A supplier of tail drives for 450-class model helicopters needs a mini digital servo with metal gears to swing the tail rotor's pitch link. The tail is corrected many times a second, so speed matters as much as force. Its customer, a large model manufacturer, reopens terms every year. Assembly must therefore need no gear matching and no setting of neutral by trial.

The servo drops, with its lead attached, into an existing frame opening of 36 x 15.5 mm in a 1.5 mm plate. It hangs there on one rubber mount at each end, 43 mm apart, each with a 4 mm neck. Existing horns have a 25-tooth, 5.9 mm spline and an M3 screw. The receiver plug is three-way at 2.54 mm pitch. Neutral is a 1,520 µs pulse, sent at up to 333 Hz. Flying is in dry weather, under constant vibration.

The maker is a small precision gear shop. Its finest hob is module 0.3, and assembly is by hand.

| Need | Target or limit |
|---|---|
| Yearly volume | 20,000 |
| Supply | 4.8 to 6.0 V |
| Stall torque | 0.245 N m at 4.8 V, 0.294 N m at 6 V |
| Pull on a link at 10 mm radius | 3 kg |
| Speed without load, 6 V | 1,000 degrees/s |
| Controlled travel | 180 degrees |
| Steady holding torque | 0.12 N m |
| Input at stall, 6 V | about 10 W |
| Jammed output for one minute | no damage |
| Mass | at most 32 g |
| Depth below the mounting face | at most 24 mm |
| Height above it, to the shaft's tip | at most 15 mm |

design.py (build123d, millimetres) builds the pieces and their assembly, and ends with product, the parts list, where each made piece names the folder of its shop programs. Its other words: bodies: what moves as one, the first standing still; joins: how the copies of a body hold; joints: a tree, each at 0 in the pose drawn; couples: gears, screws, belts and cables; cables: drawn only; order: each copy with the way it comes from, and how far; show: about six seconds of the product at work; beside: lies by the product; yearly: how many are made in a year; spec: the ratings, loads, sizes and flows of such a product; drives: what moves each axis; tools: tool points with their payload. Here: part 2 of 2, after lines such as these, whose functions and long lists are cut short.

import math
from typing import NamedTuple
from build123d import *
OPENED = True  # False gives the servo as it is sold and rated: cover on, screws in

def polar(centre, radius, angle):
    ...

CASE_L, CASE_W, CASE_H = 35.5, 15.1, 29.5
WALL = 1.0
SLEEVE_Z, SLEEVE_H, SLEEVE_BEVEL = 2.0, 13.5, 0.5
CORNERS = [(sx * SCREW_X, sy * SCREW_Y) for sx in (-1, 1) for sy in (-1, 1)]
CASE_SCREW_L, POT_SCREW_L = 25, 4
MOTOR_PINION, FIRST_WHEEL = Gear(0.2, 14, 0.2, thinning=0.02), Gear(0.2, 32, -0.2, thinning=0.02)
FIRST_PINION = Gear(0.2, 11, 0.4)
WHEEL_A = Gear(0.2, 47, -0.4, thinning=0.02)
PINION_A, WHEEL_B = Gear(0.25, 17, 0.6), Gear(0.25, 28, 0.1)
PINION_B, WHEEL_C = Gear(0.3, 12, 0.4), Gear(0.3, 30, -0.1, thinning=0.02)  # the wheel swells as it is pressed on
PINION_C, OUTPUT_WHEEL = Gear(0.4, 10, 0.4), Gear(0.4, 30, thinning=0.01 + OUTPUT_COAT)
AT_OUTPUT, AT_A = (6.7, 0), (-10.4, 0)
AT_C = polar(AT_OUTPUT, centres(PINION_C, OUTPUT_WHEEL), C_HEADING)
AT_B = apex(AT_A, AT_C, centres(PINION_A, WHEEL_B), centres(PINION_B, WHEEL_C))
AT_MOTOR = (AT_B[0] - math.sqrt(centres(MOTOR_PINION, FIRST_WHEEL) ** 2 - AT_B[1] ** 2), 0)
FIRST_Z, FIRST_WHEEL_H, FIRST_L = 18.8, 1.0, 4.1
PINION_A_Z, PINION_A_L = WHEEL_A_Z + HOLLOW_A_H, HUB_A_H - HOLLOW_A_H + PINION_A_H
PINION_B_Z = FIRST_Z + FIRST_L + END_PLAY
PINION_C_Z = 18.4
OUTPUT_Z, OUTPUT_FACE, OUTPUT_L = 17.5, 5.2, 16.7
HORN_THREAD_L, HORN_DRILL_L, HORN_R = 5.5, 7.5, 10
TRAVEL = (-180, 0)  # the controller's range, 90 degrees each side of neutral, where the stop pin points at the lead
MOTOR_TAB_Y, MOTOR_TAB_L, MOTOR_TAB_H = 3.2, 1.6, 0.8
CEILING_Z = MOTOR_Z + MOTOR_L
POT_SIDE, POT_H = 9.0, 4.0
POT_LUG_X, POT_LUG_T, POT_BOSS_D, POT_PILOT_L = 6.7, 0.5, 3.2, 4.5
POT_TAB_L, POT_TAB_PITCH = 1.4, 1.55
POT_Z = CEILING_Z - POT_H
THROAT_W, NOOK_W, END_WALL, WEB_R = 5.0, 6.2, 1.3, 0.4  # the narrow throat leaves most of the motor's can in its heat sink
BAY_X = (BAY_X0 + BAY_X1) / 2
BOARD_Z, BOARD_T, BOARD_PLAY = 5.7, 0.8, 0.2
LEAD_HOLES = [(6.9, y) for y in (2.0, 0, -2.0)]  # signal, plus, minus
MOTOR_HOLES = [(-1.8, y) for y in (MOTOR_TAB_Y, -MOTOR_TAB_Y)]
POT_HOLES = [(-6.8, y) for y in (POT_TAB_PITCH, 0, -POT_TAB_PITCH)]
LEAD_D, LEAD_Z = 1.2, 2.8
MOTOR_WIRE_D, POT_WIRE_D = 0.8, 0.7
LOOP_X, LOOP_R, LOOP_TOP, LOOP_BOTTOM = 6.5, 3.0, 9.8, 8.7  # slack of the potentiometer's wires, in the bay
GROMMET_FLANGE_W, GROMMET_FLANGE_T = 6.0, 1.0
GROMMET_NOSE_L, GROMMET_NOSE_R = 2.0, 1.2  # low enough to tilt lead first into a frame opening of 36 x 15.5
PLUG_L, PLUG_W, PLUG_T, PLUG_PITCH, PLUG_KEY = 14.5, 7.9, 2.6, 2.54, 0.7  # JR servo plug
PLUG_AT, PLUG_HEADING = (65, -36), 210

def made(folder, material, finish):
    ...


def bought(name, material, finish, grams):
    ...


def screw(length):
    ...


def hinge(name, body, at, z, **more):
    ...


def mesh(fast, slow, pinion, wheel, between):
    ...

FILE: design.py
def put(*copies, side=1, travel=20):
    return {"put": list(copies), "from": [0, 0, side], "travel": travel}


def pressed(group, first, second, side):
    return {"group": group, "steps": [{"put": first}, put(second, side=side, travel=8)]}


def wire(d, colour, *way):
    return {"d": d, "finish": f"{colour} plastic", "through": [["case", list(point), list(direction)] for point, direction in way]}


def lead_wire(colour, lane, hole):
    """One core of the flat lead, from the board through the grommet to the plug."""
    way = [((BAY_X + hole[0], hole[1], BOARD_Z), (0.2, -0.2 * lane, -1)),
           ((CASE_L / 2 - END_WALL - GROMMET_FLANGE_T, lane * LEAD_D, LEAD_Z), (1, 0, 0)),
           ((CASE_L / 2 + GROMMET_NOSE_L, lane * LEAD_D, LEAD_Z), (1, 0, 0))]
    for x, y, z, angle, slope in LEAD_WAY:
        way.append(((*polar((x, y), lane * LEAD_D, angle + 90), z), (*polar((0, 0), 1, angle), slope)))
    way.append(((*polar(PLUG_AT, lane * PLUG_PITCH, PLUG_HEADING + 90), PLUG_T / 2), (*polar((0, 0), 1, PLUG_HEADING), 0)))
    return wire(LEAD_D, colour, *way)


def motor_wire(colour, hole):
    x, y, z = BAY_X + hole[0], hole[1], (WALL + SLEEVE_Z) / 2
    bend = 3.5 * MOTOR_WIRE_D
    return wire(MOTOR_WIRE_D, colour, ((AT_MOTOR[0] + MOTOR_TAB_L / 2, y, z), (1, 0, 0)), ((x - bend, y, z), (1, 0, 0)), ((x, y, z + bend), (0, 0, 1)), ((x, y, BOARD_Z), (0, 0, 1)))


def pot_wire(colour, lane, hole):
    """One of three that lie side by side in a loop under the potentiometer, long enough to solder the board outside the sleeve."""
    x, y, tab_y, tab_z = BAY_X + hole[0], hole[1], lane * POT_TAB_PITCH, POT_Z + POT_LUG_T
    tab_x, r = AT_OUTPUT[0] - POT_SIDE / 2 - POT_TAB_L, LOOP_R + lane * POT_WIRE_D
    return wire(POT_WIRE_D, colour,
                ((tab_x, tab_y, tab_z), (-1, 0, 0)),
                ((x, (tab_y + r) / 2, (tab_z + LOOP_TOP) / 2), (0, r - tab_y, LOOP_TOP - tab_z)),
                ((tab_x, r, LOOP_TOP), (1, 0, 0)),
                ((LOOP_X, r, LOOP_TOP), (1, 0, 0)),
                ((LOOP_X + r, 0, (LOOP_TOP + LOOP_BOTTOM) / 2), (0, -2 * r, LOOP_BOTTOM - LOOP_TOP)),
                ((LOOP_X, -r, LOOP_BOTTOM), (-1, 0, 0)),
                ((tab_x, y, LOOP_BOTTOM), (-1, 0, 0)),
                ((x, y, BOARD_Z + BOARD_T), (0, 0, -1)))


LEAD_WAY = [  # x, y, z, heading, slope
    (25, 0.6, 3.7, 3, 0.08), (34, 0.4, 3.6, 0, -0.06), (58, 1.3, 1.7, 2, -0.07), (78, 2.2, 0.8, 7, 0),
    (94, 5, 0.6, 0, 0), (106, -6, 0.6, 270, 0), (96, -19, 0.6, 210, 0), (75, -30, 0.8, 210, 0.05)]
MOTOR = "coreless DC motor 12 x 14, 6 V 2.5 W, 22000 rpm, 4.3 mNm and 1.7 A stalled, knurled shaft"
POT = "servo potentiometer 5k linear, 220 degrees, D-shaft 2 mm with the flat toward the tabs at mid-track"
UPPER, LOWER = "ball bearing MR106ZZ W2.5, 6 x 10 x 2.5", "ball bearing MR74ZZ 4 x 7 x 2.5"
NYLON, BRASS, STEEL, ALLOY = "PA6-GF30", "brass C360", "alloy steel 42CrMo4", "aluminium 7075-T6"
RUBBER, EXTRUSION, ACETAL, PIN_STEEL = "rubber NBR", "aluminium 6063-T6", "acetal (POM)", "bearing steel 100Cr6"
TEMPERED = "#6c6e72 steel"
CASE_SCREWS = [f"Case screw-{k + 1}" for k in range(len(CORNERS))]

product = {
    "name": "Mini digital metal-gear servo",
    "yearly": 20000,
    "pieces": {
        "Sleeve": made("sleeve", EXTRUSION, "#8c0f12 anodised aluminium"),
        "Deck": made("deck", NYLON, "black plastic"),
        "Bottom cover": made("bottom_cover", NYLON, "black plastic"),
        "Top cover": made("top_cover", NYLON, "black plastic"),
        "Motor pinion": made("motor_pinion", BRASS, "brass"),
        "First gear": made("first_gear", STEEL, TEMPERED),
        "Wheel A": made("wheel_a", BRASS, "brass"),
        "Pinion A": made("pinion_a", STEEL, TEMPERED),
        "Wheel B": made("wheel_b", BRASS, "brass"),
        "Pinion B": made("pinion_b", STEEL, TEMPERED),
        "Wheel C": made("wheel_c", BRASS, "brass"),
        "Pinion C": made("pinion_c", STEEL, TEMPERED),
        "Output gear": made("output_gear", ALLOY, "#a0a096 anodised aluminium"),
        "Pin A": made("pin_a", PIN_STEEL, "steel"),
        "Pin B": made("pin_b", PIN_STEEL, "steel"),
        "Pin C": made("pin_c", PIN_STEEL, "steel"),
        "Stop pin": made("stop_pin", STEEL, "steel"),
        "Coupler": made("coupler", ACETAL, "white plastic"),
        "Grommet": made("grommet", RUBBER, "black rubber"),
        "Board": made("board", "FR4", "green plastic"),
        "Motor": bought(MOTOR, "steel", "nickel", 5.8),
        "Motor rotor": bought(MOTOR, "copper", "copper", 1.2),
        "Potentiometer": bought(POT, "plastic", "dark green plastic", 0.5),
        "Potentiometer shaft": bought(POT, "brass", "brass", 0.3),
        "Upper bearing inner ring": bought(UPPER, "steel", "steel", 0.2),
        "Upper bearing outer ring": bought(UPPER, "steel", "steel", 0.4),
        "Lower bearing inner ring": bought(LOWER, "steel", "steel", 0.1),
        "Lower bearing outer ring": bought(LOWER, "steel", "steel", 0.2),
        "Case screw": screw(CASE_SCREW_L),
        "Potentiometer screw": screw(POT_SCREW_L),
        "Plug": bought("JR servo plug, 3 sockets at 2.54 mm, 6 V 3 A supply and signal", "plastic", "black plastic", 0.5),
    },
    "bodies": {
        "case": ["Sleeve-1", "Lower bearing inner ring-1"],
        "output": ["Output gear-1", "Stop pin-1", "Coupler-1", "Potentiometer shaft-1", "Lower bearing outer ring-1", "Upper bearing inner ring-1",
                   *(["Upper bearing outer ring-1"] if OPENED else [])],  # it rides on the shaft until the top cover's seat takes it
        "gear C": ["Wheel C-1", "Pinion C-1"],
        "gear B": ["Wheel B-1", "Pinion B-1"],
        "gear A": ["Wheel A-1", "Pinion A-1"],
        "first gear": ["First gear-1"],
        "rotor": ["Motor rotor-1", "Motor pinion-1"],
    },
    "joins": [
        ["Deck-1", "Sleeve-1", "press"],
        ["Bottom cover-1", "Sleeve-1", "press"],
        ["Motor-1", "Sleeve-1", "glue"],
        ["Motor pinion-1", "Motor rotor-1", "press"],  # on the shaft's knurl
        *[[f"Wheel {k}-1", f"Pinion {k}-1", "press"] for k in "ABC"],
        *[[f"Pin {k}-1", "Deck-1", "press"] for k in "ABC"],
        ["Stop pin-1", "Output gear-1", "press"],
        ["Coupler-1", "Output gear-1", "press"],
        ["Potentiometer shaft-1", "Coupler-1", "press"],
        ["Upper bearing inner ring-1", "Output gear-1", "press"],
        ["Lower bearing outer ring-1", "Output gear-1", "press"],
        ["Lower bearing inner ring-1", "Deck-1", "press"],
    ],
    # While the servo is open, each gear is kept down by the one above it and gear B only by its weight; the top cover's sockets keep all.
    # The output's range is the controller's; the stop pin meets the top cover's ribs only beyond it.
    "joints": [
        hinge("output", "output", AT_OUTPUT, OUTPUT_Z, range=list(TRAVEL)),
        hinge("gear C", "gear C", AT_C, PINION_C_Z),
        hinge("gear B", "gear B", AT_B, PINION_B_Z, lifts_off=OPENED),
        hinge("gear A", "gear A", AT_A, PINION_A_Z),
        hinge("first gear", "first gear", AT_B, FIRST_Z),
        hinge("rotor", "rotor", AT_MOTOR, CEILING_Z),
    ],
    "couples": [
        mesh("gear C", "output", PINION_C, OUTPUT_WHEEL, ["Pinion C-1", "Output gear-1"]),
        mesh("gear B", "gear C", PINION_B, WHEEL_C, ["Pinion B-1", "Wheel C-1"]),
        mesh("gear A", "gear B", PINION_A, WHEEL_B, ["Pinion A-1", "Wheel B-1"]),
        mesh("first gear", "gear A", FIRST_PINION, WHEEL_A, ["First gear-1", "Wheel A-1"]),
        mesh("rotor", "first gear", MOTOR_PINION, FIRST_WHEEL, ["Motor pinion-1", "First gear-1"]),
    ],
    # At 6 V: 4.3 mN m x 120.6 x 0.62 (five meshes) x 0.97 (bridge and lead) = 0.31 N m, and 22000 rpm / 120.6 = 1090 degrees a second.
    # At 4.8 V: 0.25 N m and 875 degrees a second.
    # Speed is without load
    "drives": [{"joint": "output", "by": ["Motor-1", "Motor rotor-1"], "rated": 0.245, "peak": 0.294, "speed": 1000, "brake": False}],
    # The payload is the stall pull on a link at the horn's radius, not a mass that is carried; the horn is a loose accessory and isn't drawn
    "tools": [{"on": "Output gear-1", "at": [*polar(AT_OUTPUT, HORN_R, 0), OUTPUT_Z + OUTPUT_L], "payload_kg": 3}],
    # Rail VBAT: 4.8 to 6 V, 1.7 A at stall, from the receiver by the red and black cores (0.25 mm2) to J1.
    # Rail +3V3: regulator U2, 10 mA, for the controller U1 and the potentiometer.
    # Command: white core to J1 and U1; 1520 us is neutral, up to 333 Hz.
    # Motor: H-bridge Q1 to Q4 (5 A), by two wires of 0.14 mm2.
    # Potentiometer: +3V3, wiper to U1's converter, and ground, by three wires.
    # There is no brake, fuse or stop button; pull-downs keep the bridge off until U1 drives it.
    # Stall: if the wiper stands still for 2 s under drive, U1 limits the bridge to 20% duty (2 W at most) until the output moves again.
    "cables": [
        *[lead_wire(colour, lane, hole) for colour, lane, hole in zip(("white", "red", "black"), (1, 0, -1), LEAD_HOLES)],
        *[motor_wire(colour, hole) for colour, hole in zip(("red", "blue"), MOTOR_HOLES)],
        *[pot_wire(colour, lane, hole) for colour, lane, hole in zip(("green", "yellow", "red"), (-1, 0, 1), POT_HOLES)],
    ],
    "order": [
        pressed("drive", ["Motor-1", "Motor rotor-1"], "Motor pinion-1", 1),
        pressed("gear A", ["Wheel A-1"], "Pinion A-1", 1),
        pressed("gear B", ["Pinion B-1"], "Wheel B-1", 1),
        pressed("gear C", ["Pinion C-1"], "Wheel C-1", 1),
        {"group": "output", "steps": [
            {"put": ["Output gear-1"]},
            put("Stop pin-1"),
            put("Coupler-1", side=-1, travel=8),
            put("Lower bearing inner ring-1", "Lower bearing outer ring-1", side=-1, travel=8)]},  # pressed by its outer ring
        {"group": "deck", "steps": [
            {"put": ["Deck-1"]},
            put("Pin A-1", "Pin B-1", "Pin C-1"),
            put("@output"),
            put("Potentiometer-1", "Potentiometer shaft-1", side=-1),  # with its wires on; the output is turned until the flat finds the coupler, and held down
            put("Potentiometer screw-1", side=-1)]},
        {"put": ["Sleeve-1"]},
        put("@deck"),  # the potentiometer's wires now hang 20 mm out of the sleeve's lower end
        put("@drive", side=-1, travel=25),
        put("Board-1", side=-1),  # wired and tested outside, then tucked in; its motor wires are soldered last, to the tabs at the open end
        put("Grommet-1", side=-1),  # grommet and plug are already on the lead, which is soldered to the board beforehand
        put("Plug-1"),
        put("Bottom cover-1", side=-1),
        put("First gear-1"),  # pins, thrust faces and all teeth get a film of plastic-safe lithium grease as each gear goes on
        put("@gear A"),
        put("@gear C"),
        put("@gear B"),
        put("Upper bearing inner ring-1", "Upper bearing outer ring-1"),  # drawn on by its inner ring and the horn's thread, so the lower one takes no force
        put("Top cover-1"),  # with the output at neutral; the upper bearing pilots it, then the pins, then the deck's rim
        put(*CASE_SCREWS, side=1 if OPENED else -1, travel=30),
    ],
    "beside": ["Top cover-1", *CASE_SCREWS] if OPENED else [],
    "show": [
        {"move": {"output": sum(TRAVEL) / 2}, "seconds": 1.2},
        {"move": {"output": TRAVEL[0]}, "seconds": 1.2},
        {"move": {"output": TRAVEL[1]}, "seconds": 1.8},
        {"move": {"output": sum(TRAVEL) / 2}, "seconds": 1.0},
        {"move": {"output": 0}, "seconds": 0.8},
    ],
    "spec": {"grams": 29, "volts": 6, "watts": 10, "mates": [["Output gear-1", "M3"]], "loads": [{"joint": "output", "newton_metres": 0.31}]},
}
